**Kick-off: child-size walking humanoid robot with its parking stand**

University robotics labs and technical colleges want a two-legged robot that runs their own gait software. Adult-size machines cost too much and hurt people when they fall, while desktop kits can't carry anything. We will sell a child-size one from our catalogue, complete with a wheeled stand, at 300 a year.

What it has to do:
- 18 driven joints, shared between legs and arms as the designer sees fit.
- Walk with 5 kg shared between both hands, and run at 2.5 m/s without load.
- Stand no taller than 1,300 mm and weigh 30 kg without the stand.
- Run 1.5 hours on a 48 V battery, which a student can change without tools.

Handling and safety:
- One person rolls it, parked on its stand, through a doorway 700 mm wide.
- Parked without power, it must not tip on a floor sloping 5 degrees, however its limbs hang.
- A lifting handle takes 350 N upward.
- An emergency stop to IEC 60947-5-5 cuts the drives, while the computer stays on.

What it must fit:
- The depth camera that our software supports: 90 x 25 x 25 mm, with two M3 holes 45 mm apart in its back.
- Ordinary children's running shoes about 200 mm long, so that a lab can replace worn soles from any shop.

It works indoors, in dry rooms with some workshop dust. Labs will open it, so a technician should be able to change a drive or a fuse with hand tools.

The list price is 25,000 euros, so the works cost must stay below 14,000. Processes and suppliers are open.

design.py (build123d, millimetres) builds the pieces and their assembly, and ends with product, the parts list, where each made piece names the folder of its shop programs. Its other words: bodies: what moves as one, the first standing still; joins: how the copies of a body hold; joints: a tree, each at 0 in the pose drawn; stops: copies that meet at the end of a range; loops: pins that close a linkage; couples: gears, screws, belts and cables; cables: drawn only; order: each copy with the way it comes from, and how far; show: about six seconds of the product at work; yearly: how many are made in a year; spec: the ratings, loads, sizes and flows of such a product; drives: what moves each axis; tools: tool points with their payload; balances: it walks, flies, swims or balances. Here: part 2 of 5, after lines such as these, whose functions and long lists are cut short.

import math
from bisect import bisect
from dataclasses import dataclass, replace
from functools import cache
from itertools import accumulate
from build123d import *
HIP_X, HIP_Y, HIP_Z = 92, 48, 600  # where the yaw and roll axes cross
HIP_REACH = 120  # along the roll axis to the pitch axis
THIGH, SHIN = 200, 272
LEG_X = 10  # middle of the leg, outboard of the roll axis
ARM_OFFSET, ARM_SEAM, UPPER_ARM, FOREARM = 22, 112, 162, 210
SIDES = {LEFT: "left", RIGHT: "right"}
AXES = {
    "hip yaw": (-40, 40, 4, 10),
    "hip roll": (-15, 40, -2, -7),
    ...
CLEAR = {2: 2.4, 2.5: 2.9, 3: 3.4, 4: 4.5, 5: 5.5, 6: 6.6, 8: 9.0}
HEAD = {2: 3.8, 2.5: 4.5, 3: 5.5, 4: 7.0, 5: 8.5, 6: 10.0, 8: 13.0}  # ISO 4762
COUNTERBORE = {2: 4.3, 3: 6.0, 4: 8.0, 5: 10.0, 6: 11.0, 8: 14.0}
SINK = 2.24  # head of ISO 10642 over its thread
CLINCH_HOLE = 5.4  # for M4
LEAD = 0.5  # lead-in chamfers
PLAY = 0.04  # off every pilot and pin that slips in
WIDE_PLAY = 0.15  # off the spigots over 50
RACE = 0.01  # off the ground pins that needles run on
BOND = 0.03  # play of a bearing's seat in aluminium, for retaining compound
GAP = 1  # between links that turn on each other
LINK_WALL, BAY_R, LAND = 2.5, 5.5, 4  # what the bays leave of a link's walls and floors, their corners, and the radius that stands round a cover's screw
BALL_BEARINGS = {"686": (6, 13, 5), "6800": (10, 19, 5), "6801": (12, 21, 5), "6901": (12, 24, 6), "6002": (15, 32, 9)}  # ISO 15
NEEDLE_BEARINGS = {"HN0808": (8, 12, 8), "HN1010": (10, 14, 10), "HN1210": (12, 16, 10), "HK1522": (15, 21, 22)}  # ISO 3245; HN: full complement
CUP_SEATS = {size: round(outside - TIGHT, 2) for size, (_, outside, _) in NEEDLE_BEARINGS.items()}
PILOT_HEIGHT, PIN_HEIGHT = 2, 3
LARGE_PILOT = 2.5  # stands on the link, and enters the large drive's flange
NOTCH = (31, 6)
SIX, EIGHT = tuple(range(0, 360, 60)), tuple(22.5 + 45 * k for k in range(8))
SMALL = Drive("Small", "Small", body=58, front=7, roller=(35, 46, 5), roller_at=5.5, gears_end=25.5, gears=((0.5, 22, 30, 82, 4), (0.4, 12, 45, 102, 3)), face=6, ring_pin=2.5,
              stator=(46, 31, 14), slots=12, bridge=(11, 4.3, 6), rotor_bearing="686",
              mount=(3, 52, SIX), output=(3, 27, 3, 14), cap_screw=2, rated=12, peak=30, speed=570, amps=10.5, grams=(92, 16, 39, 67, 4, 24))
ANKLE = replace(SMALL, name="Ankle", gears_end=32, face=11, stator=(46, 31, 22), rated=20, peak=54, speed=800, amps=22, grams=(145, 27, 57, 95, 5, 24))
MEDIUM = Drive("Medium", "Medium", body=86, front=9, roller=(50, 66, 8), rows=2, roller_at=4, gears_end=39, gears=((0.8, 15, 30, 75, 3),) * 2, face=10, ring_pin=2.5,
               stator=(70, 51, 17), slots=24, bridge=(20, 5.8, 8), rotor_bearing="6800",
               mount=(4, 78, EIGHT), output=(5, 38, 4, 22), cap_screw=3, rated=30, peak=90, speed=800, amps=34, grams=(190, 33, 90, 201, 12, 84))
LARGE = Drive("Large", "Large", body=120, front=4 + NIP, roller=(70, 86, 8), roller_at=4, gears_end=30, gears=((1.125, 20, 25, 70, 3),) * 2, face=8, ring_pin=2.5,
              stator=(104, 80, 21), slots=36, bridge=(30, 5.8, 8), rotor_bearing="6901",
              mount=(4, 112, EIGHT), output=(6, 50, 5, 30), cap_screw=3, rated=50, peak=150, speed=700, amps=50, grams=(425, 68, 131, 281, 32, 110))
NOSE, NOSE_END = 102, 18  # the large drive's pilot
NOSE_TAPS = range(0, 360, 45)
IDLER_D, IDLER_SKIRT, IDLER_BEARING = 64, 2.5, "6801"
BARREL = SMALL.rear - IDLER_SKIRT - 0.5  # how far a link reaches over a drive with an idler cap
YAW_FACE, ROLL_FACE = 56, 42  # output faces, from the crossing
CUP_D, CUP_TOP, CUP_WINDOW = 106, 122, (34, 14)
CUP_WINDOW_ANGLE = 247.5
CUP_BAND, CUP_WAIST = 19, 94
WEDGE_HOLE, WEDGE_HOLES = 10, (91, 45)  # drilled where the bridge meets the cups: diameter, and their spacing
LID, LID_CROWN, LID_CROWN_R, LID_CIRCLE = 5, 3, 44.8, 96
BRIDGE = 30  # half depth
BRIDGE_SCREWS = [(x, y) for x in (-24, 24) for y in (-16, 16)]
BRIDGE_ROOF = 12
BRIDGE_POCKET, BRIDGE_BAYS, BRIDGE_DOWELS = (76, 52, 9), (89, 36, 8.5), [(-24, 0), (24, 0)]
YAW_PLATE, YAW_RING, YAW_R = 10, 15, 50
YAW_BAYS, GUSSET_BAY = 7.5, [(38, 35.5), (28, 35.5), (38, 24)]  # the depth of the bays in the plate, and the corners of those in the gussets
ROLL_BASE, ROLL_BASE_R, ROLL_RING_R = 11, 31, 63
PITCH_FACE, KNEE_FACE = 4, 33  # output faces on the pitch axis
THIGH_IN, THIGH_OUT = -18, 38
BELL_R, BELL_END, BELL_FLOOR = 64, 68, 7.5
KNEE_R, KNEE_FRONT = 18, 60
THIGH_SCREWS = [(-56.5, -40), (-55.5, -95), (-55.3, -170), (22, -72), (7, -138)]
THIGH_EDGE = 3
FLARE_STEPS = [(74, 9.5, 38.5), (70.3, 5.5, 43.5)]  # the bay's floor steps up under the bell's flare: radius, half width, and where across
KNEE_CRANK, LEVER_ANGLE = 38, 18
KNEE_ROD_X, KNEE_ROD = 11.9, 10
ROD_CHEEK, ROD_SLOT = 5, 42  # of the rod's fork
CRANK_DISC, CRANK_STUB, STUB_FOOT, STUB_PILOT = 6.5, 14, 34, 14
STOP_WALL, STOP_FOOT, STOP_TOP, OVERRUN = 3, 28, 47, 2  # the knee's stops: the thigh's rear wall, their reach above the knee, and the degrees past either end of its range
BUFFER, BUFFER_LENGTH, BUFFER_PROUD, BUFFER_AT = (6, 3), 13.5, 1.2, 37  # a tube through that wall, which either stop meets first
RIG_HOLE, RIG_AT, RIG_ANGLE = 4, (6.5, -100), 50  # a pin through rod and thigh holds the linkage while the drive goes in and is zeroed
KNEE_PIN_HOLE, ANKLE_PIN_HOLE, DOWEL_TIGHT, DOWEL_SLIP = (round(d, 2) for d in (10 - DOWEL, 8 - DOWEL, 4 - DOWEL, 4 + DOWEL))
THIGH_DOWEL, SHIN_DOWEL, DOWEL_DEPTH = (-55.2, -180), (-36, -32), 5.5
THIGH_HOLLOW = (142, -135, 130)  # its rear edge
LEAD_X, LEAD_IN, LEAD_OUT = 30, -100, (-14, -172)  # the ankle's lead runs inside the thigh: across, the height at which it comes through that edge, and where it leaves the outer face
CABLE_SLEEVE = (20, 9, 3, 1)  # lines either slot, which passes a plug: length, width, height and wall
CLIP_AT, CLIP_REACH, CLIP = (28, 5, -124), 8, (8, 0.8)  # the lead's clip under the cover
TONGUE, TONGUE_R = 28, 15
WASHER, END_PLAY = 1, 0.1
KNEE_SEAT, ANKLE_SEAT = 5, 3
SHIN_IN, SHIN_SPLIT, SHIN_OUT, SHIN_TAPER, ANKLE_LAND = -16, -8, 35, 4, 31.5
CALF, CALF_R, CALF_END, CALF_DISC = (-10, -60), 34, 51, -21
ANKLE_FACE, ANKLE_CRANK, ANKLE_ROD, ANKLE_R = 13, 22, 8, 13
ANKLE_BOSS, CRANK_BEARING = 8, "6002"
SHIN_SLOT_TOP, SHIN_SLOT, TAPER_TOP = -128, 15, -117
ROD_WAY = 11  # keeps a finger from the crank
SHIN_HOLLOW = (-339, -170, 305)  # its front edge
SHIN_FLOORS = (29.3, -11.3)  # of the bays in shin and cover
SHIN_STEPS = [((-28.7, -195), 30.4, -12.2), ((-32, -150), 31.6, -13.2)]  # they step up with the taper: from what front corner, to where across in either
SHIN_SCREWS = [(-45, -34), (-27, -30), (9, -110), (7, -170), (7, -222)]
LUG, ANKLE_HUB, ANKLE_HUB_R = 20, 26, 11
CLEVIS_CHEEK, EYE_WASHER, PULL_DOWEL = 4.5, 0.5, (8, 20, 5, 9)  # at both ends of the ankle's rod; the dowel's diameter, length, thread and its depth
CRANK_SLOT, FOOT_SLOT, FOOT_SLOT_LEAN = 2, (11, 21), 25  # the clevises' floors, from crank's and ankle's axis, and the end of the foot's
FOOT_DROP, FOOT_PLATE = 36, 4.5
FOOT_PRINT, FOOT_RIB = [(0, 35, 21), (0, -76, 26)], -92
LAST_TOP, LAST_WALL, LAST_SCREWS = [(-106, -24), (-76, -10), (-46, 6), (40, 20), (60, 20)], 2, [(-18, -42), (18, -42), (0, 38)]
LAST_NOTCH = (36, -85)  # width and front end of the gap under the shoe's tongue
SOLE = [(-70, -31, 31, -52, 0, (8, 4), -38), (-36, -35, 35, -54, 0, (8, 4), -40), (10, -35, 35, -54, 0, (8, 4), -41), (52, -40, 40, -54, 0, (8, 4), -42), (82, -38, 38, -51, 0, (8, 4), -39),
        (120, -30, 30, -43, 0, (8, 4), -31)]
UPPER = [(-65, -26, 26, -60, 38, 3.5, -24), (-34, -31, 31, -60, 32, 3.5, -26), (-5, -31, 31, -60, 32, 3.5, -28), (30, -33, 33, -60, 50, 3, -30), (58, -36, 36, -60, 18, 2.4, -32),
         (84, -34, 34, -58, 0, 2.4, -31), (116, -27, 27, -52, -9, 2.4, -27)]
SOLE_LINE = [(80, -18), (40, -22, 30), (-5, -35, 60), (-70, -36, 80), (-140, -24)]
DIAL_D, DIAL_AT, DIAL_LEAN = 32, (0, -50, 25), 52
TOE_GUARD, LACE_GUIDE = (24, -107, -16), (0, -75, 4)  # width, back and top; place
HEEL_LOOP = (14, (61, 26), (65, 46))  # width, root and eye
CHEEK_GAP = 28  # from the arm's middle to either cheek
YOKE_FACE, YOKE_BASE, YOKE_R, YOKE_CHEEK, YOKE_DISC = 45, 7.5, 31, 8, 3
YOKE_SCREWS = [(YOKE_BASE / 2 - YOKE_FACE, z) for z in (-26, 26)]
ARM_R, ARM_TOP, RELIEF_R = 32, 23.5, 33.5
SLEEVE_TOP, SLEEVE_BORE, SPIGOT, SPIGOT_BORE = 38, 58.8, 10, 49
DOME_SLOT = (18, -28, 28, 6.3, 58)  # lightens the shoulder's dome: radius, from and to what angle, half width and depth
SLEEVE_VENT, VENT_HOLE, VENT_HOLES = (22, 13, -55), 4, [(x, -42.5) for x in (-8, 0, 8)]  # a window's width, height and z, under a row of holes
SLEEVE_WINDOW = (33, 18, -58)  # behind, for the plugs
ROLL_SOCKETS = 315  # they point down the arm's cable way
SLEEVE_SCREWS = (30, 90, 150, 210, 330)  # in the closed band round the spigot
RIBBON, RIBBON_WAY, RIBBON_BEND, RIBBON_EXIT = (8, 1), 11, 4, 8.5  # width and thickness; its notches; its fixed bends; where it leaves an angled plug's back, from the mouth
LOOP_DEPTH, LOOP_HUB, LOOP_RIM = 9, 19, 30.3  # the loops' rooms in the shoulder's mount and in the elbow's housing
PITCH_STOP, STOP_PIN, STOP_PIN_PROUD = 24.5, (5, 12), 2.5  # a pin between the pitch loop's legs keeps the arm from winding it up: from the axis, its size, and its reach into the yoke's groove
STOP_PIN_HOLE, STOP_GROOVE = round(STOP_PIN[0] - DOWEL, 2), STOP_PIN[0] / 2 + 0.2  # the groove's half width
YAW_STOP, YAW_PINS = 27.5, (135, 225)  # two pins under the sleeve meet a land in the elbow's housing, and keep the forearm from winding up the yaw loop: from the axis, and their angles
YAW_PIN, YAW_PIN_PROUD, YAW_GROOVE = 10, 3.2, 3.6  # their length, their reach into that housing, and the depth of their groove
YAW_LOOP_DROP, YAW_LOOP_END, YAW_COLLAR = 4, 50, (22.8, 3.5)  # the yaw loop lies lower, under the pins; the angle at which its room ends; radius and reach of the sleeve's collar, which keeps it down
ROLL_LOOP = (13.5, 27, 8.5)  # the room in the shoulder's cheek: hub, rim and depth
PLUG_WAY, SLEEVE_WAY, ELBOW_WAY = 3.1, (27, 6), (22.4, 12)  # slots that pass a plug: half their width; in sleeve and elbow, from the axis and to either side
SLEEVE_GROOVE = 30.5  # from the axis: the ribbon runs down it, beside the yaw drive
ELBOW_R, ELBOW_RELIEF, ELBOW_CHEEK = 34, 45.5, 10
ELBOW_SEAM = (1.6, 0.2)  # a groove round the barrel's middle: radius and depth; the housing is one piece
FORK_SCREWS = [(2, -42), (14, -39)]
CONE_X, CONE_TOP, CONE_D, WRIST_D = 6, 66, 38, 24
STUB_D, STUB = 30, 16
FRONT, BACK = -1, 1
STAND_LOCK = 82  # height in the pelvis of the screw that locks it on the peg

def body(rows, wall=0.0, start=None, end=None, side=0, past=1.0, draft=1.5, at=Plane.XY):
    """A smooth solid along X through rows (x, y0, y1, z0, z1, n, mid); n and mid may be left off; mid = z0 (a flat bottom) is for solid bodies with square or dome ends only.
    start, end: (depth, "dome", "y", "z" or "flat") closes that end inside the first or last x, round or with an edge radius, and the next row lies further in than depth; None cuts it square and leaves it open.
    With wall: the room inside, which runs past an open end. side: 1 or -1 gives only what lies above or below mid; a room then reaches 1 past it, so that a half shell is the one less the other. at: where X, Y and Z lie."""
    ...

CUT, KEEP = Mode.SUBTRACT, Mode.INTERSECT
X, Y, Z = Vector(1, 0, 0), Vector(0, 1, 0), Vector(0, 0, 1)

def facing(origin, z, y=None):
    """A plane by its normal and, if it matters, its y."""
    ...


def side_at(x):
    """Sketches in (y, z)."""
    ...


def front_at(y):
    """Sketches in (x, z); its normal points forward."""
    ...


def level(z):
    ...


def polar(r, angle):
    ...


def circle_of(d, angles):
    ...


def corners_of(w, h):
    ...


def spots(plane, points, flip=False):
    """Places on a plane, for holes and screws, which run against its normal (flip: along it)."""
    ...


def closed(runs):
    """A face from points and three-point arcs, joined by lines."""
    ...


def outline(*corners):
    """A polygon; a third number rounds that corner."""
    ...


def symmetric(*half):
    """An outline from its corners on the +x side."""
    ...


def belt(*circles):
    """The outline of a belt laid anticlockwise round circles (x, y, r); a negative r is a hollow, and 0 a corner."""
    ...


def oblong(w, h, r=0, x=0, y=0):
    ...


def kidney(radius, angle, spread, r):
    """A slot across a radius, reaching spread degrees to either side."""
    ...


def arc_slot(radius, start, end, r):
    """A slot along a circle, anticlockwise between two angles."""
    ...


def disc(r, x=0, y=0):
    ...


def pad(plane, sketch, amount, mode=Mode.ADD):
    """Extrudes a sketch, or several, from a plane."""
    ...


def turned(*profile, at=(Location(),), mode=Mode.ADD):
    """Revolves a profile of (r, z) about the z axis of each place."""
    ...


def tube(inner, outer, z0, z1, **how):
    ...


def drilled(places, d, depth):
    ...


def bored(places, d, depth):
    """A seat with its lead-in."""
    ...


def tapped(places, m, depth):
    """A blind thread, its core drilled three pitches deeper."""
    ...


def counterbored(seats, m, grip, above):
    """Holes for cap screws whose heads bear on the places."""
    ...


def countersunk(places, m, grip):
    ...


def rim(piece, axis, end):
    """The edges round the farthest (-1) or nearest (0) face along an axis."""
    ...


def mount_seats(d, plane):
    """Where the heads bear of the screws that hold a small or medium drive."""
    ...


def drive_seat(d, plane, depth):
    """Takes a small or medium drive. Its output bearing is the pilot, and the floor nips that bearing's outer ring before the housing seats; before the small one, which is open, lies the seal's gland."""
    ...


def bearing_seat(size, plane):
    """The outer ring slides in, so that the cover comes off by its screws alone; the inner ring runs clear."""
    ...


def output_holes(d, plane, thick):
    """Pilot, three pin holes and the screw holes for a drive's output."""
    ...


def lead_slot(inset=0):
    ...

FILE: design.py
def make_cable_sleeve():
    with BuildPart() as piece:
        pad(Plane.XY, lead_slot(0.05) - lead_slot(CABLE_SLEEVE[3]), -CABLE_SLEEVE[2])
    return piece.part


def make_button_screw(length):
    """ISO 7380, M3."""
    with BuildPart() as piece:
        turned((0, 1.65), (1.9, 1.65, 1.5), (2.85, 0.4), (2.85, 0), (1.5, 0), (1.5, 0.4 - length), (1.1, -length), (0, -length))
        pad(level(1.65), outline(*circle_of(2.3, SIX)), -1.1, CUT)
    return piece.part


def make_thumb_screw(m, length):
    """DIN 464."""
    with BuildPart() as piece:
        turned((0, 2.3 * m), (1.9 * m, 2.3 * m, 0.5), (1.9 * m, 1.5 * m, 0.5), (m, 1.5 * m), (m, 0), (m / 2, 0), (m / 2, 0.12 * m - length), (0.38 * m, -length), (0, -length))
    return piece.part


def make_clinch_nut():
    with BuildPart() as piece:
        turned((2, 2), (3.95, 2), (3.95, 0), (CLINCH_HOLE / 2, 0), (CLINCH_HOLE / 2, -0.9), (2, -0.9))
    return piece.part


def make_screw(m, length, sunk=False):
    """ISO 4762, or sunk: ISO 10642."""
    tip = [(m / 2, 0.12 * m - length), (0.38 * m, -length), (0, -length)]
    with BuildPart() as piece:
        if sunk:
            turned((0, 0), (SINK * m / 2, 0), (m / 2, (1 - SINK) * m / 2), *tip)
        else:
            turned((0, m), (HEAD[m] / 2, m), (HEAD[m] / 2, 0), (m / 2, 0), *tip)
        pad(level(0 if sunk else m), outline(*circle_of((0.75 if sunk else 0.92) * m, SIX)), -(0.44 if sunk else 0.55) * m, CUT)
    return piece.part


# ================================================================ pelvis and hips
YAW_DRIVE = facing((0, 0, YAW_FACE), -Z, (*polar(1, CUP_WINDOW_ANGLE), 0))
YAW_OUTPUT = facing((0, 0, YAW_FACE), -Z, Y)
ROLL_DRIVE = facing((0, -ROLL_FACE, 0), -Y, -Z)
ROLL_OUTPUT = facing((0, -ROLL_FACE, 0), -Y, X)
PITCH_DRIVE = facing((PITCH_FACE, -HIP_REACH, 0), X, Y - Z)
LID_HOLES = circle_of(LID_CIRCLE, [a + 22.5 for a in EIGHT if a != 67.5])  # about the window, which lies at 90
LID_PLANE = facing((0, 0, CUP_TOP), Z, YAW_DRIVE.y_dir)
LID_SEATS = spots(level(LID - 3), LID_HOLES)
BRIDGE_SEATS = spots(level(CUP_TOP - BRIDGE_ROOF), BRIDGE_SCREWS, flip=True)
RING_SEATS = spots(PITCH_DRIVE.offset(9 - NOSE_END), circle_of(LARGE.mount[1], NOSE_TAPS))


def half_pelvis(r):
    blend = HIP_X - math.sqrt((r + 12) ** 2 - (BRIDGE + 12) ** 2)
    return belt((0, -BRIDGE, 0), (blend, -BRIDGE - 12, -12), (HIP_X, 0, r - 1e-6), (blend, BRIDGE + 12, -12), (0, BRIDGE, 0))


def make_pelvis():
    """Two cups for the yaw drives, each with a band under its lid, and between them a hollow bridge that takes the stand's peg."""
    r, bottom = CUP_D / 2, YAW_FACE + GAP
    with BuildPart() as piece:
        pad(level(bottom), half_pelvis(CUP_WAIST / 2), CUP_TOP - CUP_BAND - bottom)
        pad(level(CUP_TOP), half_pelvis(r), -CUP_BAND)
        drive_seat(MEDIUM, Plane(Pos(HIP_X, 0) * YAW_DRIVE.location), CUP_TOP - YAW_FACE)
        top = Plane(Pos(HIP_X, 0) * LID_PLANE.location)
        drilled([top.location], CUP_WAIST - 2 * LINK_WALL, CUP_TOP - YAW_FACE - MEDIUM.front)
        pad(top, [kidney(42.3, a, 8.5, 8.5) for a in EIGHT], 3 - CUP_BAND, CUT)
        pad(top, oblong(CUP_WINDOW[0], 30, y=r - 10), -CUP_WINDOW[1], CUT)
        tapped(spots(top, LID_HOLES), 3, 7)
        mirror(about=Plane.YZ)
        pad(level(bottom), oblong(*BRIDGE_BAYS), CUP_TOP - CUP_BAND - 2 - bottom, CUT)
        pad(level(bottom), oblong(*BRIDGE_POCKET), CUP_TOP - BRIDGE_ROOF - bottom, CUT)
        drilled(spots(level(bottom), corners_of(*WEDGE_HOLES), flip=True), WEDGE_HOLE, CUP_TOP - CUP_BAND - 2 - bottom)
        pad(level(CUP_TOP), oblong(30, 2 * BRIDGE - 12, 9), 4 - BRIDGE_ROOF, CUT)
        drilled(BRIDGE_SEATS, CLEAR[6], BRIDGE_ROOF)
        drilled(spots(level(CUP_TOP), BRIDGE_DOWELS), DOWEL_TIGHT, DOWEL_DEPTH + 1)
        drilled(spots(front_at(-BRIDGE), [(0, STAND_LOCK)]), CLEAR[8], 6)
    return piece.part


def make_hip_lid():
    with BuildPart() as piece:
        turned((0, 0), (CUP_D / 2, 0), (CUP_D / 2, LID - LEAD), (CUP_D / 2 - LEAD, LID), (LID_CROWN_R, LID), (LID_CROWN_R - 0.8, LID + LID_CROWN, 1.5), (0, LID + LID_CROWN))
        pad(Plane.XY, disc(MEDIUM.body / 2 + 0.3), YAW_FACE + MEDIUM.length + 0.5 - CUP_TOP, CUT)
        pad(Plane.XY, oblong(CUP_WINDOW[0], 40, 6, y=CUP_D / 2), LID + LID_CROWN, CUT)
        counterbored(LID_SEATS, 3, LID - 3, 3)
    return piece.part


def make_yaw_bracket():
    """Hangs under the yaw drive and carries the roll drive between two gussets."""
    wall, under = -ROLL_FACE + GAP, YAW_FACE - YAW_PLATE
    with BuildPart() as piece:
        pad(side_at(-YAW_R), outline((wall, -YAW_R), (wall + YAW_RING, -YAW_R), (wall + YAW_RING, 14, 12), (16, under, 12), (YAW_R, under), (YAW_R, YAW_FACE),
                                     (-YAW_R - 3, YAW_FACE), (-YAW_R - 3, under - 8), (wall, under - 8)), 2 * YAW_R)
        pad(front_at(60), belt((0, 0, YAW_R), (YAW_R, YAW_FACE, 0), (-YAW_R, YAW_FACE, 0)), 120, KEEP)
        pad(level(-YAW_R), belt((0, 0, YAW_R), (-YAW_R, wall, 0), (-20, -YAW_R + 7, 10), (20, -YAW_R + 7, 10), (YAW_R, wall, 0)), YAW_R + YAW_FACE, KEEP)
        drive_seat(MEDIUM, ROLL_DRIVE, 100)
        tube(0, COUNTERBORE[4], 0, 20, at=mount_seats(MEDIUM, ROLL_DRIVE), mode=CUT)
        pad(level(YAW_FACE), [kidney(37, a, 22, 8.5) for a in (10, 90, 170)], -YAW_BAYS, CUT)
        pad(front_at(MEDIUM.front - ROLL_FACE), [belt(*[(side * x, z, 8.5) for x, z in GUSSET_BAY[::side]]) for side in SIDES], -100, CUT)
        output_holes(MEDIUM, YAW_OUTPUT, 30)
    return piece.part


@cache
def make_roll_bracket():
    """A foot on the roll drive's output, and the ring that the pitch drive's nose sits in."""
    start, width, foot = PITCH_FACE - NOSE_END, NOSE_END - PITCH_FACE, -ROLL_FACE - ROLL_BASE
    neck = [(foot - 5.5, -32, -5.5), (foot, -33, 0), (foot + 2, -33, 0)]
    with BuildPart() as piece:
        pad(ROLL_OUTPUT, disc(ROLL_BASE_R), ROLL_BASE)
        pad(side_at(start), belt((-HIP_REACH, 0, ROLL_RING_R), *neck, *[(y, -z, r) for y, z, r in neck[::-1]]), width)
        tube(2 * ROLL_BASE_R, 2 * ROLL_BASE_R + 16, 0, ROLL_BASE + 3, at=[ROLL_OUTPUT.location], mode=CUT)
        bored(spots(side_at(start), [(-HIP_REACH, 0)], flip=True), NOSE, width)
        counterbored(RING_SEATS, 4, 9, width - 9)
        output_holes(MEDIUM, ROLL_OUTPUT, HIP_REACH + ROLL_RING_R - ROLL_FACE)  # the counterbores run on as grooves in the ring's faces, for the driver
    return piece.part


# ================================================================ legs
PITCH_OUTPUT = facing((PITCH_FACE, 0, 0), X, Z)
KNEE_DRIVE = facing((KNEE_FACE, 0, 0), -X, Y - Z)
ANKLE_DRIVE = facing((ANKLE_FACE, *CALF), -X, Z)
KNEE_FORK = (LEG_X - TONGUE / 2 - WASHER - END_PLAY, LEG_X + TONGUE / 2 + WASHER + END_PLAY)
ANKLE_FORK = (LEG_X - ANKLE_HUB / 2 - WASHER - END_PLAY, LEG_X + ANKLE_HUB / 2 + WASHER + END_PLAY)
LEVER = polar(KNEE_CRANK, 90 + LEVER_ANGLE)
CLEVIS = (LEG_X - ANKLE_HUB / 2, LEG_X - ANKLE_HUB / 2 + ANKLE_ROD + 2 * (EYE_WASHER + END_PLAY))
CLEVIS_X, ANKLE_ROD_X = CLEVIS[0] - CLEVIS_CHEEK, sum(CLEVIS) / 2
ANKLE_ROD_LENGTH = math.hypot(CALF[0], SHIN + CALF[1])
KNEE_CRANK_THICK = KNEE_FACE - KNEE_ROD_X - KNEE_ROD - END_PLAY
THIGH_SEATS = spots(side_at(PITCH_FACE - 6), THIGH_SCREWS, flip=True)
SHIN_SEATS = spots(side_at(SHIN_SPLIT - 2), SHIN_SCREWS, flip=True)
KNEE_BOLT = spots(side_at(THIGH_IN + 5), [(0, -THIGH)], flip=True)
ANKLE_BOLT = spots(side_at(SHIN_SPLIT - 2.5), [(0, -SHIN)], flip=True)
ROD_FORK = KNEE_ROD / 2 + END_PLAY + ROD_CHEEK  # half of its width
CRANK_RACE = KNEE_FACE - PITCH_FACE - BELL_FLOOR - 0.3  # where the stub's race begins
STUB_SEAT = spots(Plane.XY, [(0, 0)], flip=True)
CLIP_SEAT = facing(CLIP_AT, -X, Z).location
CLIP_PLACE = CLIP_SEAT * Pos(0, 0, CLIP[1]) * Rot(180, 0, 0)
LEAD_LEAN = math.degrees(math.asin((LEAD_IN - THIGH_HOLLOW[1]) / THIGH_HOLLOW[2]))
LEAD_SLOTS = [Pos(LEAD_X, *THIGH_HOLLOW[:2]) * Rot(-LEAD_LEAN, 0, 0) * facing((0, -THIGH_HOLLOW[2], 0), Y, X).location, facing((THIGH_OUT, *LEAD_OUT), X, Y).location]
THIGH_BACK = math.degrees(math.atan2(THIGH + THIGH_HOLLOW[1], THIGH_HOLLOW[0]) - math.acos((KNEE_R + THIGH_HOLLOW[2]) / math.hypot(THIGH_HOLLOW[0], THIGH + THIGH_HOLLOW[1])))  # its lean above the knee
BUFFER_SEAT = facing((KNEE_ROD_X + KNEE_ROD / 2, STOP_WALL - BUFFER_PROUD + BUFFER_LENGTH, BUFFER_AT - THIGH), Y, Z).location


def thigh_outline():
    return belt((0, 0, BELL_R), (10 - KNEE_FRONT, 18 - THIGH, 10), (0, -THIGH, KNEE_R), (*THIGH_HOLLOW[:2], -THIGH_HOLLOW[2]))


def thigh_room(top):
    """The rod's room, open at the knee."""
    return outline(*top, (STOP_WALL, -125, 60), (STOP_WALL, STOP_FOOT - THIGH), (40, STOP_FOOT - THIGH), (40, -THIGH - 30), (-50.5, -THIGH - 30))


def bay_corners(*points):
    return [(y, z, BAY_R) for y, z in points]


def thigh_bay(hub):
    """Follows the walls from the hip's hub down to the knee's, round the bosses of the cover's screws."""
    _, upper, lower, rear, waist = ((*at, -LAND) for at in THIGH_SCREWS)
    return belt(*bay_corners((12.4, -71.5)), (0, 0, -hub), *bay_corners((-54.9, -49.7), (-54.1, -85.4)), upper, *bay_corners((-53.7, -104.5), (-52.4, -160.8)), lower,
                *bay_corners((-45, -186.9), (-20.1, -200.4)), (0, -THIGH, 0.5 - TONGUE_R), *bay_corners((STOP_WALL - BAY_R, 20 - THIGH)), waist, *bay_corners((4.1, -128.8)),
                (*THIGH_HOLLOW[:2], -THIGH_HOLLOW[2] - LINK_WALL), *bay_corners((15.6, -79.3)), rear)


def flare(r, x0, x1, reach, centre, within):
    """A hollow blend from a barrel of radius r down to a link's side at x0; the link's rounded edge ends at its foot."""
    foot = x0 - math.copysign(THIGH_EDGE + 1, x1 - x0)
    blend = Plane.XZ * closed([[Vector(0, foot)], [Vector(r + reach + 8, foot)], [Vector(r + reach, x0), Vector(r + 0.35 * reach, x0 + 0.33 * (x1 - x0)), Vector(r, x1)], [Vector(0, x1)]])
    cone = revolve(blend, Axis.Z, mode=Mode.PRIVATE).moved(spots(Plane.YZ, [centre])[0])
    add(cone & pad(side_at(foot), within, x1 - foot, Mode.PRIVATE))


@cache
def make_thigh():
    """The outer half: its bell is screwed to the pitch drive and takes the knee drive; the crank's second bearing sits in its floor."""
    seat, rig = KNEE_FACE + NOSE_END, tuple(Vector(RIG_AT) + polar(KNEE_CRANK, 90 + LEVER_ANGLE + RIG_ANGLE))[:2]
    with BuildPart() as piece:
        pad(side_at(PITCH_FACE), thigh_outline(), THIGH_OUT - PITCH_FACE)
        fillet(rim(piece, Axis.X, -1), THIGH_EDGE)
        pad(side_at(PITCH_FACE), disc(BELL_R), BELL_END - PITCH_FACE)
        flare(BELL_R, THIGH_OUT, BELL_END - 6, 34, (0, 0), thigh_outline())
        bored([side_at(BELL_END).location], 2 * (BELL_R - LINK_WALL), BELL_END - seat)
        bored([side_at(seat).location], NOSE, seat - PITCH_FACE - BELL_FLOOR)
        pad(side_at(seat), [kidney(52, a, 9.5, 8.3) for a in NOSE_TAPS], PITCH_FACE + 3 - seat, CUT)
        pad(side_at(seat), [arc_slot(BELL_R - LINK_WALL - 6.3, a - 11.5, a + 11.5, 6.2) for a in NOSE_TAPS], PITCH_FACE + 3 - seat, CUT)
        pad(side_at(PITCH_FACE), thigh_bay(BELL_R + 0.2), THIGH_OUT - LINK_WALL - PITCH_FACE, CUT)
        for radius, r, x in FLARE_STEPS:
            pad(side_at(PITCH_FACE), arc_slot(radius, 228, 276, r), x - PITCH_FACE, CUT)
        pad(side_at(PITCH_FACE), thigh_room([(-50.5, 6, 5.5), (-21, -31, 40), (22, -54, 6)]), KNEE_FORK[1] - PITCH_FACE, CUT)
        pad(side_at(PITCH_FACE), belt((STOP_WALL - 6.5, -144, 6), (-44.5, -144, 6), (-50.5, -THIGH - 40, 0), (0, -THIGH - 40, 0), (0, -THIGH, 0.5 - TONGUE_R), (STOP_WALL - 6.5, 21 - THIGH, 6)),
            KNEE_ROD_X + KNEE_ROD / 2 + ROD_FORK + 0.6 - PITCH_FACE, CUT)
        pad(side_at(KNEE_FORK[1]), disc(5, *rig), THIGH_OUT - 1 - KNEE_FORK[1])
        drilled(spots(side_at(KNEE_FORK[1]), [rig], flip=True), RIG_HOLE, 8)
        output_holes(LARGE, PITCH_OUTPUT, BELL_FLOOR)
        bored(spots(side_at(PITCH_FACE - LARGE_PILOT), [(0, 0)], flip=True), CUP_SEATS["HN1210"], LARGE_PILOT + BELL_FLOOR)
        pad(side_at(CLIP_AT[0]), belt((*CLIP_AT[1:], LAND), (*THIGH_SCREWS[-1], LAND - 0.1), (10.5, -128, 0), (12, -113, 0), (5.5, -114.4, -BAY_R)), THIGH_OUT - 2 - CLIP_AT[0])
        tapped([CLIP_SEAT], 3, 6)
        for slot in LEAD_SLOTS:
            pad(Plane(slot).offset(1), lead_slot(), -CABLE_SLEEVE[2] - 1.5, CUT)
        drilled([BUFFER_SEAT], BUFFER[0], BUFFER_LENGTH)
        tapped(spots(side_at(seat), circle_of(*LARGE.mount[1:])), 4, 9)
        tapped(spots(side_at(PITCH_FACE), THIGH_SCREWS, flip=True), 3, 7)
        drilled(spots(side_at(PITCH_FACE), [THIGH_DOWEL], flip=True), DOWEL_TIGHT, DOWEL_DEPTH + 1)
        bored(spots(side_at(KNEE_FORK[1]), [(0, -THIGH)], flip=True), 15, KNEE_SEAT)
        drilled(spots(side_at(THIGH_OUT), [(0, -THIGH)]), 5, 10)
    return piece.part


@cache
def make_thigh_cover():
    """The inner half, which ends at the roll bracket's ring and is the knee's second cheek."""
    with BuildPart() as piece:
        pad(side_at(THIGH_IN), thigh_outline(), PITCH_FACE - THIGH_IN)
        fillet(rim(piece, Axis.X, 0), THIGH_EDGE)
        pad(side_at(THIGH_IN), disc(ROLL_RING_R + 1.5), PITCH_FACE - THIGH_IN, CUT)
        pad(side_at(THIGH_IN), outline((-70, -26), (-40, -26), (0, -30), (50, -70), (70, -70), (70, 70), (-70, 70)), PITCH_FACE - THIGH_IN, CUT)
        pad(side_at(PITCH_FACE), thigh_room([(-50.5, -56, 6), (14, -76, 6)]), KNEE_FORK[0] - PITCH_FACE, CUT)
        pad(side_at(PITCH_FACE), thigh_bay(ROLL_RING_R + 1.5 + LINK_WALL), THIGH_IN + LINK_WALL - PITCH_FACE, CUT)
        drilled(spots(side_at(PITCH_FACE), [THIGH_DOWEL]), DOWEL_SLIP, DOWEL_DEPTH)
        counterbored(THIGH_SEATS, 3, 6, 20)
        bored(spots(side_at(KNEE_FORK[0]), [(0, -THIGH)]), 15, KNEE_SEAT)
        counterbored(KNEE_BOLT, 5, 5, 5)
    return piece.part


def shin_outline():
    return belt((*CALF, CALF_R), (-48, -31, 6), (*SHIN_HOLLOW[:2], -SHIN_HOLLOW[2]), (-16, 30 - SHIN, 12), (0, -SHIN, ANKLE_R), (64, -112, -50))


def shin_room():
    """Crank and rod."""
    return belt((*CALF, CALF_R - 3), (-16, 24 - SHIN, 7), (-5, 24 - SHIN, 7), (23, -104, -20))


def shin_bay():
    """Follows the walls from the ankle drive's barrel down, round the bosses of the cover's screws."""
    upper, middle, lower = ((*at, -LAND) for at in SHIN_SCREWS[2:])
    return belt(*bay_corners((8.2, -95.2)), (*CALF, -CALF_R), *bay_corners((-35.2, -90.5)), (*SHIN_HOLLOW[:2], -SHIN_HOLLOW[2] - LINK_WALL), *bay_corners((-21, -228.5), (-0.1, -228.5)), lower,
                *bay_corners((5.3, -212.5), (5.5, -179.5)), middle, *bay_corners((5.6, -160.5), (5.9, -119.1)), upper, *bay_corners((7, -100.6)))


def shin_step(y, z):
    return outline((-36, -95, BAY_R), (y, z, BAY_R), (2, z, BAY_R), (2, -95, BAY_R))


def stop_faces():
    """Circles round the shin's lug and nose, which land flat on the back and on the front of the thigh's rear wall"""
    def turned_back(angle, *circles):
        return [(*tuple(Vector(y, z).rotate(Axis.Z, -angle))[:2], r) for y, z, r in circles]

    straight, bent = AXES["knee"][0] - OVERRUN, AXES["knee"][1] + OVERRUN
    lug = turned_back(bent - THIGH_BACK, (KNEE_R + 3, STOP_TOP, 3), (KNEE_R - 6.5, STOP_FOOT - 1.6, -6.5))
    nose = turned_back(straight, (STOP_WALL + 6.5, STOP_FOOT - 1, -6.5), (STOP_WALL - 3, STOP_TOP - 2, 3))
    return (*CALF, CALF_R), *lug, (0, 0, TONGUE_R), *nose

@cache
def make_shin():
    """Tongue, lever and stops at the knee, a barrel for the ankle drive, and a tapering channel for the rod."""
    tongue, root = LEG_X - TONGUE / 2, [(-40.5, -18.9, -6.5), (-44, -25.6, 0), (-20, -40, 0)]
    with BuildPart() as piece:
        pad(side_at(SHIN_SPLIT), shin_outline(), SHIN_OUT - SHIN_SPLIT)
        pad(front_at(60), outline((SHIN_SPLIT, 0), (SHIN_OUT, 0), (SHIN_OUT, TAPER_TOP, 400), (ANKLE_LAND, 28 - SHIN, 400), (ANKLE_LAND, -SHIN - 20), (SHIN_SPLIT, -SHIN - 20)), 120, KEEP)
        fillet([e for e in piece.edges() if e.bounding_box().min.X > SHIN_OUT - SHIN_TAPER - 1 and e.bounding_box().size.Z > 0.01], 2)
        pad(side_at(SHIN_SPLIT), disc(CALF_R, *CALF), CALF_END - SHIN_SPLIT)
        flare(CALF_R, SHIN_OUT, CALF_END - 4, 16, CALF, shin_outline())
        pad(side_at(tongue), belt((0, 0, TONGUE_R), *root, (11, -33.6, 0), (14.2, -27.9, -6.5)), TONGUE)
        pad(side_at(KNEE_ROD_X), belt(*stop_faces(), (*LEVER, 10.5), *root[:2]), KNEE_ROD)
        pad(side_at(ANKLE_FORK[1]), disc(7, 0, -SHIN), SHIN_OUT - 0.5 - ANKLE_FORK[1])  # thread for the ankle's screw
        pad(side_at(SHIN_SPLIT), shin_room(), ROD_WAY, CUT)
        pad(side_at(SHIN_SPLIT), (shin_room() & outline((-50, CALF[1]), (-50, -SHIN), (-9, -SHIN), (-19, CALF[1]))).face(), CLEVIS[1] - SHIN_SPLIT, CUT)
        pad(side_at(SHIN_SPLIT), disc(CALF_R - 2.5, *CALF), ANKLE_FACE + GAP - SHIN_SPLIT, CUT)
        pad(side_at(SHIN_SPLIT), shin_bay(), SHIN_FLOORS[0] - SHIN_SPLIT, CUT)
        for corner, x, _ in SHIN_STEPS:
            pad(side_at(SHIN_SPLIT), shin_step(*corner), x - SHIN_SPLIT, CUT)
        pad(side_at(SHIN_SPLIT), oblong(100, 68, y=-SHIN), ANKLE_FORK[1] - SHIN_SPLIT, CUT)
        pad(side_at(SHIN_SPLIT), outline((-60, SHIN_SLOT_TOP), (-20, SHIN_SLOT_TOP), (-20, -SHIN), (-60, -SHIN)), SHIN_SLOT, CUT)
        drive_seat(ANKLE, ANKLE_DRIVE, CALF_END - ANKLE_FACE)
        bored([side_at(tongue + TONGUE).location], CUP_SEATS["HK1522"], TONGUE)
        bored(spots(side_at(KNEE_ROD_X + KNEE_ROD), [LEVER]), CUP_SEATS["HN1010"], KNEE_ROD)
        tapped(spots(side_at(SHIN_SPLIT), SHIN_SCREWS, flip=True), 3, 7)
        drilled(spots(side_at(SHIN_SPLIT), [SHIN_DOWEL], flip=True), DOWEL_TIGHT, DOWEL_DEPTH + 1)
        bored(spots(side_at(ANKLE_FORK[1]), [(0, -SHIN)], flip=True), 12, ANKLE_SEAT)
        drilled(spots(side_at(SHIN_OUT), [(0, -SHIN)]), 4, 14)
    return piece.part


@cache
def make_shin_cover():
    with BuildPart() as piece:
        pad(side_at(SHIN_IN), shin_outline(), SHIN_SPLIT - SHIN_IN)
        pad(front_at(60), outline((SHIN_SPLIT, 0), (SHIN_IN, 0), (SHIN_IN, TAPER_TOP, 400), (SHIN_IN + SHIN_TAPER, -SHIN - 20), (SHIN_SPLIT, -SHIN - 20)), 120, KEEP)
        fillet([e for e in piece.edges() if e.bounding_box().max.X < SHIN_SPLIT - 1 and e.bounding_box().size.Z > 0.01], 2)
        flare(CALF_R - 4, SHIN_IN, CALF_DISC, 14, CALF, shin_outline())
        pad(side_at(SHIN_SPLIT), shin_bay(), SHIN_FLOORS[1] - SHIN_SPLIT, CUT)
        for corner, _, x in SHIN_STEPS:
            pad(side_at(SHIN_SPLIT), shin_step(*corner), x - SHIN_SPLIT, CUT)
        pad(side_at(SHIN_SPLIT), Pos(*CALF) * arc_slot(23.3, -115, 115, 4.4), -10, CUT)  # the land in front keeps the crank's pin in
        bearing_seat(CRANK_BEARING, facing((SHIN_SPLIT, *CALF), X))
        drilled(spots(side_at(SHIN_SPLIT), [SHIN_DOWEL]), DOWEL_SLIP, DOWEL_DEPTH)
        pad(side_at(SHIN_SPLIT), disc(8.5, 0, -SHIN), ANKLE_FORK[0] - SHIN_SPLIT)
        counterbored(SHIN_SEATS, 3, 2, 12)
        bored(spots(side_at(ANKLE_FORK[0]), [(0, -SHIN)]), 12, ANKLE_SEAT)
        counterbored(ANKLE_BOLT, 4, 4, 10)
    return piece.part


def ground_race(start, end, stock):
    """The profile of a pin that an HN1210 runs on. stock: left on it for grinding."""
    r = (NEEDLE_BEARINGS["HN1210"][0] - RACE) / 2
    return (r + stock, start), (r + stock, end - LEAD - stock), (r - LEAD, end), (0, end)


def make_knee_crank(stock=0):
    """Its pin is one piece with it."""
    with BuildPart() as piece:
        pad(Plane.XY, belt((0, 0, 33), (0, KNEE_CRANK, 11)), CRANK_DISC)
        turned((0, 0), (11, 0), (11, KNEE_CRANK_THICK), *ground_race(KNEE_CRANK_THICK, CRANK_RACE, stock), at=[Pos(0, KNEE_CRANK)])
        output_holes(LARGE, Plane.XY, CRANK_DISC)
        drilled(spots(level(-LARGE_PILOT), [(0, 0)], flip=True), 24, LARGE_PILOT)
        bored([Pos(0, 0, CRANK_DISC)], STUB_PILOT, PILOT_HEIGHT + 0.5)
        countersunk(STUB_SEAT, 6, CRANK_DISC)
    return piece.part


def make_crank_stub(stock=0):
    """Is screwed onto the knee's crank by its wide foot and runs in the thigh, so that the rod pulls between two bearings."""
    pilot, end = (STUB_PILOT - PLAY) / 2, CRANK_DISC - PILOT_HEIGHT
    with BuildPart() as piece:
        turned((0, end), (pilot - LEAD, end), (pilot, end + LEAD), (pilot, CRANK_DISC), (STUB_FOOT / 2, CRANK_DISC), (STUB_FOOT / 2, KNEE_CRANK_THICK - 2),
               (CRANK_STUB / 2, KNEE_CRANK_THICK - 0.7, 1), (CRANK_STUB / 2, CRANK_RACE - 2), *ground_race(CRANK_RACE, CRANK_RACE + NEEDLE_BEARINGS["HN1210"][2], stock))
        tapped(spots(level(end), [(0, 0)], flip=True), 6, 9.5)
    return piece.part


def make_ankle_crank():
    """A clevis for the rod; its stub runs in the shin's cover, which takes half of the rod's force."""
    bore, _, width = BALL_BEARINGS[CRANK_BEARING]
    shoulder, journal, base, top = ANKLE_FACE - SHIN_SPLIT, (bore - BOND) / 2, ANKLE_FACE - CLEVIS[1], ANKLE_FACE - CLEVIS_X
    with BuildPart() as piece:
        pad(Plane.XY, belt((0, 0, 9.5), (7, 12, 6), (0, ANKLE_CRANK, ANKLE_BOSS), (-7, 12, 6)), top)
        pad(level(base), oblong(40, 40, y=CRANK_SLOT + 20), CLEVIS[1] - CLEVIS[0], CUT)
        pad(Plane.XY, belt((0, 0, 20), (0, ANKLE_CRANK, ANKLE_BOSS)), base)
        turned((0, top), (8.7, top), (8.7, shoulder), (journal, shoulder), (journal, shoulder + width - LEAD), (journal - LEAD, shoulder + width), (0, shoulder + width))
        output_holes(ANKLE, Plane.XY, top)
        bored(spots(level(top), [(0, ANKLE_CRANK)]), ANKLE_PIN_HOLE, top)
    return piece.part


def make_knee_rod():
    """An eye on the crank, and a fork astride the shin's lever. It is waisted behind, to pass the crank's stub and the knee's hub well beyond the stops."""
    half, slot, crotch = KNEE_ROD / 2, KNEE_ROD / 2 + END_PLAY, ROD_SLOT - THIGH
    back = [(20.2, 34 - THIGH, -18), (13, RIG_AT[1] - 12, -8), (*RIG_AT, 4.5), (13, RIG_AT[1] + 12, -8), (19.5, -37, -18)]
    with BuildPart() as piece:
        pad(side_at(-ROD_FORK), belt((0, 0, 11.5), (-5, -37, 6), (-108.5, -THIGH / 2, -100), (0, -THIGH, 10.5), *back), 2 * ROD_FORK)
        pad(front_at(20), [oblong(20, THIGH, 4.5, x=side * (half + 10), y=crotch + 6 + THIGH / 2) for side in SIDES], 40, CUT)
        pad(front_at(20), belt((0, crotch - slot, slot), (0, -THIGH - 20, slot)), 40, CUT)
        bored([side_at(half).location], CUP_SEATS["HN1210"], KNEE_ROD)
        bored(spots(side_at(ROD_FORK), [(0, -THIGH)]), KNEE_PIN_HOLE, 2 * ROD_FORK)
        drilled(spots(side_at(half), [RIG_AT]), RIG_HOLE, KNEE_ROD)
    return piece.part


def make_ankle_rod():
    """It narrows behind, to pass the ankle's hub and the crank's screws."""
    end = -ANKLE_ROD_LENGTH
    with BuildPart() as piece:
        pad(side_at(-ANKLE_ROD / 2), belt((0, 0, 8.5), (-15, -12, -10), (-15, end + 12, -10), (0, end, 8.5), (13.2, end + 13.5, -10), (11.5, -9.7, -6.5)), ANKLE_ROD)
        bored(spots(side_at(ANKLE_ROD / 2), [(0, 0), (0, end)]), CUP_SEATS["HN0808"], ANKLE_ROD)
    return piece.part


def make_pull_dowel():
    """ISO 8735."""
    d, length, m, depth = PULL_DOWEL
    with BuildPart() as piece:
        tube(0, d + 0.01, 0, length)
        tapped([Pos(0, 0, length)], m, depth)
    return piece.part


def make_hinge_pin(d, bore, length):
    """A hollow race; a screw through it draws both cheeks against its ends."""
    r, end = (d - RACE) / 2, length / 2
    with BuildPart() as piece:
        turned((bore / 2, -end), (r - LEAD, -end), (r, LEAD - end), (r, end - LEAD), (r - LEAD, end), (bore / 2, end))
    return piece.part


def make_knee_pin():
    return make_hinge_pin(15, 7, KNEE_FORK[1] - KNEE_FORK[0] + 2 * KNEE_SEAT)


def make_ankle_pin():
    return make_hinge_pin(12, 5, ANKLE_FORK[1] - ANKLE_FORK[0] + 2 * ANKLE_SEAT)


FORWARD = Plane((0, 0, 0), x_dir=-Y, z_dir=Z)
FOOT_TOP = FOOT_PLATE - FOOT_DROP
FOOT_PIN_SEAT = spots(side_at(LUG - ANKLE_HUB / 2), [(-ANKLE_CRANK, 0)])


@cache
def make_foot():
    """A sole plate with a rib to the toes, a hub for two bearings, and a clevis for the rod, whose pin a screw draws onto the floor of its hole"""
    inner, cheek, front, back = -ANKLE_HUB / 2, CLEVIS_X - LEG_X, -ANKLE_CRANK - ANKLE_BOSS, ANKLE_BOSS - ANKLE_CRANK
    (floor, end), half = FOOT_SLOT, (CLEVIS[1] - CLEVIS[0]) / 2
    with BuildPart() as piece:
        pad(level(-FOOT_DROP), belt(*FOOT_PRINT), FOOT_PLATE)
        pad(side_at(inner), belt((0, 0, ANKLE_HUB_R + 0.8), (-ANKLE_CRANK, 0, ANKLE_BOSS), (-44, -12, -12), (FOOT_RIB, FOOT_TOP + 1, 0), (FOOT_RIB, FOOT_TOP, 0), (24, FOOT_TOP, 0)), LUG)
        pad(side_at(cheek), belt((-ANKLE_CRANK, 0, ANKLE_BOSS), (front - 6.5, FOOT_TOP + 6.5, -6.5), (front - 7, FOOT_TOP, 0), (front, -FOOT_DROP, 0),
                                 (back, -FOOT_DROP, 0), (back + 7, FOOT_TOP, 0), (back + 6.5, FOOT_TOP + 6.5, -6.5)), CLEVIS_CHEEK)
        pad(side_at(inner), disc(ANKLE_HUB_R), ANKLE_HUB)
        pad(side_at(inner), belt((-6, -22, 5.5), (8, -22, 5.5)), LUG, CUT)
        pad(Plane(Rot(-FOOT_SLOT_LEAN, 0, 0) * front_at(-floor).location), belt((inner + half, half - end, half), (inner + half, end, half)), 30, CUT)
        bored([side_at(ANKLE_HUB / 2).location], CUP_SEATS["HN1210"], ANKLE_HUB)
        bored(spots(side_at(cheek), [(-ANKLE_CRANK, 0)], flip=True), ANKLE_PIN_HOLE, PULL_DOWEL[1])
        drilled(FOOT_PIN_SEAT, CLEAR[PULL_DOWEL[2]], LUG / 2)
        drilled(spots(level(FOOT_TOP), LAST_SCREWS), 3, FOOT_PLATE)
    return piece.part


def shoe_inside(grow, floor):
    with BuildPart() as room:
        pad(level(floor), belt(*[(x, y, r + grow) for x, y, r in FOOT_PRINT]), 80)
        pad(side_at(-50), outline(*[(y, z + grow) for y, z in LAST_TOP], (60, -40), (-106, -40)), 100, KEEP)
    return room.part


def make_foot_last():
    """Fills the shoe at heel, flanks and toes; the shin swings in the vee between them, and presses tongue and dial into the notch"""
    outside, room = shoe_inside(0, FOOT_TOP), shoe_inside(-LAST_WALL, FOOT_TOP + LAST_WALL)
    with BuildPart() as piece:
        add(outside)
        add(room, mode=CUT)
        pad(side_at(-50), outline((-28, -15), (8, -15), (43, 20), (80, 20), (80, 60), (-103, 60)), 100, CUT)
        pad(level(FOOT_TOP + LAST_WALL), symmetric((LAST_NOTCH[0] / 2, LAST_NOTCH[1], 12), (LAST_NOTCH[0] / 2, 0)), 60, CUT)
        pad(level(FOOT_TOP), symmetric((ANKLE_HUB / 2 + 0.3, FOOT_RIB - 0.3), (ANKLE_HUB / 2 + 0.3, 24.3)), LAST_WALL, CUT)
        pad(level(FOOT_TOP), oblong(ANKLE_HUB + 2 * CLEVIS_CHEEK + 0.6, 2 * ANKLE_BOSS + 14, y=-ANKLE_CRANK), LAST_WALL, CUT)
        drilled(spots(level(FOOT_TOP + LAST_WALL), LAST_SCREWS), CLEAR[3], LAST_WALL)
    return piece.part


@cache
def below_welt():
    """What is sole of the shoe: it runs up over the toes as a guard."""
    width, back, top = TOE_GUARD
    with BuildPart() as zone:
        pad(side_at(-50), outline(*SOLE_LINE, (-140, -70), (80, -70)), 100)
        pad(front_at(back), oblong(width, 40, 5, y=top - 20), 25)
    return zone.part


def make_shoe_sole():
    room, sole = shoe_inside(0.1, -FOOT_DROP), below_welt()
    with BuildPart() as piece:
        add(body(SOLE, start=(26, "z"), end=(30, "z"), draft=0, at=FORWARD))
        add(sole, mode=KEEP)
        add(room, mode=CUT)
    return piece.part


def make_shoe_upper():
    room, sole = shoe_inside(0.1, -FOOT_DROP), below_welt()
    with BuildPart() as piece:
        add(body(UPPER, start=(24, "z"), end=(28, "dome"), draft=0, at=FORWARD))
        r = DIAL_D / 2
        turned((0, -6), (r, -6), (r, 7, 1), (r - 4, 7), (r - 5, 15, 2), (0, 16), at=[Pos(DIAL_AT) * Rot(DIAL_LEAN, 0, 0)])
        pad(Plane(Pos(LACE_GUIDE) * Rot(30, 0, 0)).offset(3), oblong(18, 10, 3), -8)
        width, root, eye = HEEL_LOOP
        pad(side_at(-width / 2), belt((*root, 3), (*eye, 4.5)) - disc(3, *eye), width)
        add(sole, mode=CUT)
        add(room, mode=CUT)
        pad(level(-8), oblong(50, 90, 8, y=5), 100, CUT)
    return piece.part


# ================================================================ arms
SHOULDER_FACE = facing((-YOKE_FACE, 0, 0), X, Y)
SHOULDER_DRIVE = SHOULDER_FACE.offset(-LOOP_DEPTH)
ARM_ROLL_OUTPUT = facing((0, CHEEK_GAP, 0), Y, X)
ARM_ROLL_DRIVE = facing((0, CHEEK_GAP, 0), Y, X.rotate(Axis.Y, -ROLL_SOCKETS))
ARM_YAW_DRIVE = facing((0, 0, -ARM_SEAM), -Z, Y)
ARM_YAW_OUTPUT = facing((0, 0, UPPER_ARM - ARM_SEAM), -Z, X)
ELBOW_DRIVE = facing((CHEEK_GAP, 0, 0), X, Z)
ELBOW_OUTPUT = ELBOW_DRIVE
YOKE_SEATS = spots(front_at(-CHEEK_GAP - 4), YOKE_SCREWS)
FORK_SEATS = spots(side_at(-CHEEK_GAP - 2), FORK_SCREWS, flip=True)
SLEEVE_SEATS = [facing((*polar(ARM_R, a), -SLEEVE_TOP - SPIGOT / 2), (*polar(1, a), 0)).location for a in SLEEVE_SCREWS]
CONE_SEAT = front_at(1 - CONE_D / 2).location * Pos(0, -STUB / 2)
CONE_LENGTH = FOREARM - CONE_TOP - 14


def idler_seat(plane):
    """The bearing's boss in a cheek's pocket"""
    bearing_seat(IDLER_BEARING, plane)
    tube(27, 53, 0, 3 - YOKE_CHEEK, at=[plane.location], mode=CUT)


def yoke_outline():
    return belt((0, 0, YOKE_R), (-YOKE_FACE + 2, YOKE_R - 2, 2), (-YOKE_FACE + 2, 2 - YOKE_R, 2))


def make_shoulder_yoke():
    """The base sits on the pitch drive by a hub, from which the ribbon leaves through a notch; the rear cheek takes the roll drive's output."""
    with BuildPart() as piece:
        pad(front_at(CHEEK_GAP + YOKE_CHEEK), yoke_outline(), 2 * CHEEK_GAP + YOKE_CHEEK)
        fillet(rim(piece, Axis.Y, -1), 1.5)
        pad(front_at(CHEEK_GAP), oblong(2 * (YOKE_FACE - YOKE_BASE), 80), 2 * CHEEK_GAP, CUT)
        pad(SHOULDER_DRIVE, disc(LOOP_HUB), LOOP_DEPTH)
        pad(front_at(-CHEEK_GAP), oblong(2 * YOKE_BASE, RIBBON_WAY, x=YOKE_BASE / 2 - YOKE_FACE), LOOP_HUB + 0.2 - CHEEK_GAP, CUT)
        low, high = AXES["shoulder pitch"][:2]
        pad(SHOULDER_FACE, arc_slot(PITCH_STOP, 90 + low - OVERRUN, 90 + high + OVERRUN, STOP_GROOVE), STOP_PIN_PROUD + 0.5, CUT)  # the stop pin's groove
        output_holes(SMALL, SHOULDER_DRIVE, LOOP_DEPTH + YOKE_BASE)
        output_holes(SMALL, ARM_ROLL_OUTPUT, YOKE_CHEEK)
        tapped(spots(front_at(-CHEEK_GAP), YOKE_SCREWS), 3, 7)
    return piece.part


def make_shoulder_cheek():
    """A groove leads the ribbon to its loop round the bearing's boss"""
    hub, rim_r, depth = ROLL_LOOP
    with BuildPart() as piece:
        pad(front_at(-CHEEK_GAP), yoke_outline(), YOKE_CHEEK)
        turned((0, 0), (YOKE_R - 0.5, 0), (YOKE_R - 2, YOKE_DISC, 1.5), (0, YOKE_DISC), at=[front_at(-CHEEK_GAP - YOKE_CHEEK).location])
        bearing_seat(IDLER_BEARING, facing((0, -CHEEK_GAP, 0), Y))
        pad(front_at(-CHEEK_GAP), disc(rim_r) - disc(hub), depth, CUT)
        pad(front_at(-CHEEK_GAP), oblong(24, RIBBON_WAY, 4.2, x=14 - YOKE_FACE), RIBBON_BEND, CUT)
        counterbored(YOKE_SEATS, 3, 4, YOKE_CHEEK - 4)
    return piece.part


@cache
def make_shoulder():
    """A barrel round the roll drive, and the rounded top of the upper arm."""
    spigot, end = (SLEEVE_BORE - WIDE_PLAY) / 2, -SLEEVE_TOP - SPIGOT
    with BuildPart() as piece:
        turned((0, ARM_TOP), (ARM_R, ARM_TOP, ARM_R - 3), (ARM_R, -SLEEVE_TOP), (spigot, -SLEEVE_TOP), (spigot, end + LEAD), (spigot - LEAD, end), (SPIGOT_BORE / 2, end),
               (SPIGOT_BORE / 2, -ARM_R - 2), (0, -ARM_R - 2), at=[Pos(ARM_OFFSET, 0)])
        tube(0, 2 * ARM_R, -GAP, -BARREL, at=[ARM_ROLL_DRIVE.location])
        for way in (FRONT, BACK):
            pad(front_at(way * (CHEEK_GAP - GAP)), belt((0, 0, RELIEF_R + 0.5), (40, 23, RELIEF_R + 0.5)), -10 * way, CUT)
        tube(0, 2 * RELIEF_R, -BARREL, -70, at=[ARM_ROLL_DRIVE.location], mode=CUT)
        drive_seat(SMALL, ARM_ROLL_DRIVE, BARREL)
        pad(level(end), oblong(30.6, 14.3, 4.2, x=ARM_OFFSET, y=-18.4), 37.5, CUT)  # the plugs come up this way, and are pushed home from the front
        pad(level(end), Pos(ARM_OFFSET, 0) * arc_slot(*DOME_SLOT[:-1]), DOME_SLOT[-1], CUT)
        drilled([Pos(ARM_OFFSET, 0) * seat for seat in SLEEVE_SEATS], 3, 11)
        drilled([Pos(ARM_OFFSET, 0) * hole for hole in spots(front_at(-ARM_R), VENT_HOLES)], VENT_HOLE, 11)
    return piece.part


def make_arm_sleeve():
    """The upper arm: it hides the yaw drive, and the ribbon that runs down in front of it. Of its four pin holes, the inboard two take the stop pins"""
    mouth, (way_y, way_x) = SLEEVE_BORE / 2, SLEEVE_WAY
    bore, (collar, reach) = SMALL.shoulder + 0.25, YAW_COLLAR
    with BuildPart() as piece:
        turned((0, -SLEEVE_TOP), (ARM_R, -SLEEVE_TOP), (ARM_R, GAP + LEAD - ARM_SEAM), (ARM_R - LEAD, GAP - ARM_SEAM), (0, GAP - ARM_SEAM))
        drive_seat(SMALL, ARM_YAW_DRIVE, ARM_SEAM - SLEEVE_TOP)
        turned((bore, GAP), (collar, GAP), (collar, -reach), (bore + LEAD, -reach), (bore, LEAD - reach), at=[Pos(0, 0, -ARM_SEAM)])
        drilled(spots(level(GAP - ARM_SEAM), circle_of(2 * YAW_STOP, [a + turn for a in YAW_PINS for turn in (0, 180)]), flip=True), STOP_PIN_HOLE, SMALL.front)
        turned((0, 0), (mouth + LEAD, 0), (mouth, -LEAD), (mouth, -SPIGOT - 2), (mouth - LEAD, -SPIGOT - 5), (0, -SPIGOT - 5), at=[Pos(0, 0, -SLEEVE_TOP)], mode=CUT)
        pad(level(-SLEEVE_TOP), arc_slot(SLEEVE_GROOVE - 8.2, 262, 278, 8.2), SLEEVE_TOP + SMALL.front - ARM_SEAM, CUT)
        pad(level(-ARM_SEAM), belt((-way_x, -way_y, PLUG_WAY), (way_x, -way_y, PLUG_WAY)), SMALL.front, CUT)
        countersunk(SLEEVE_SEATS, 3, 5)
        drilled(spots(front_at(-ARM_R), VENT_HOLES), VENT_HOLE, 11)
        for way, (width, height, z) in ((FRONT, SLEEVE_VENT), (BACK, SLEEVE_WINDOW)):
            pad(front_at(0), oblong(width, height, 3, y=z), -way * ARM_R, CUT)
    return piece.part


def make_elbow_housing():
    """The ribbon's loop lies in its top, and a slot leads from there to the drive's plugs; the stop pins' groove ends in the outboard land"""
    top, (way_x, way_y) = UPPER_ARM - ARM_SEAM, ELBOW_WAY
    flank, stop = way_x + PLUG_WAY + 0.1, YAW_PINS[0] - AXES["arm yaw"][1] - OVERRUN
    loop = arc_slot((LOOP_HUB + LOOP_RIM) / 2, YAW_LOOP_END, 360 - YAW_LOOP_END, (LOOP_RIM - LOOP_HUB) / 2) + disc(flank - 0.1)
    room = (loop & oblong(2 * ARM_R, 2 * ARM_R, x=ARM_R - flank)).face()
    with BuildPart() as piece:
        tube(0, 2 * ELBOW_R, -GAP, -BARREL, at=[ELBOW_DRIVE.location])
        with Locations(Plane.YZ):
            Torus(ELBOW_R + ELBOW_SEAM[0] - ELBOW_SEAM[1], ELBOW_SEAM[0], mode=CUT)
        turned((0, top), (ARM_R - LEAD, top), (ARM_R, top - LEAD), (ARM_R, top - 8, 20), (ARM_R - 4, 10), (0, 10))
        tube(0, 2 * ELBOW_RELIEF, -GAP, 10, at=[ELBOW_DRIVE.location], mode=CUT)
        tube(0, 2 * ELBOW_R + 2, -BARREL, -70, at=[ELBOW_DRIVE.location], mode=CUT)
        tube(0, 2 * ELBOW_RELIEF, -SMALL.length, -70, at=[ELBOW_DRIVE.location], mode=CUT)
        pad(level(top), room.fillet_2d(RIBBON_BEND + 0.5, room.vertices().group_by(Axis.X)[0]) - disc(LOOP_HUB), -LOOP_DEPTH - YAW_LOOP_DROP, CUT)
        pad(level(top), arc_slot(YAW_STOP, stop, 360 - stop, STOP_GROOVE), -YAW_GROOVE, CUT)
        pad(level(top), [arc_slot((LOOP_HUB + LOOP_RIM) / 2, a - 30, a + 30, 4.2) for a in (90, 270)], -2 * LOOP_DEPTH, CUT)
        pad(level(top), belt((-way_x, -way_y, PLUG_WAY), (-way_x, way_y, PLUG_WAY)), ELBOW_R - 6 - top, CUT)
        pad(ELBOW_DRIVE.offset(-BARREL), oblong(NOTCH[0] + 3, 20, 3.2, y=ELBOW_R - 8.5), -20, CUT)
        drive_seat(SMALL, ELBOW_DRIVE, BARREL)
        pad(ELBOW_DRIVE.offset(-SMALL.front), disc(ELBOW_R - 3), SMALL.front - BARREL, CUT)
        output_holes(SMALL, ARM_YAW_OUTPUT, top + ELBOW_R)
    return piece.part
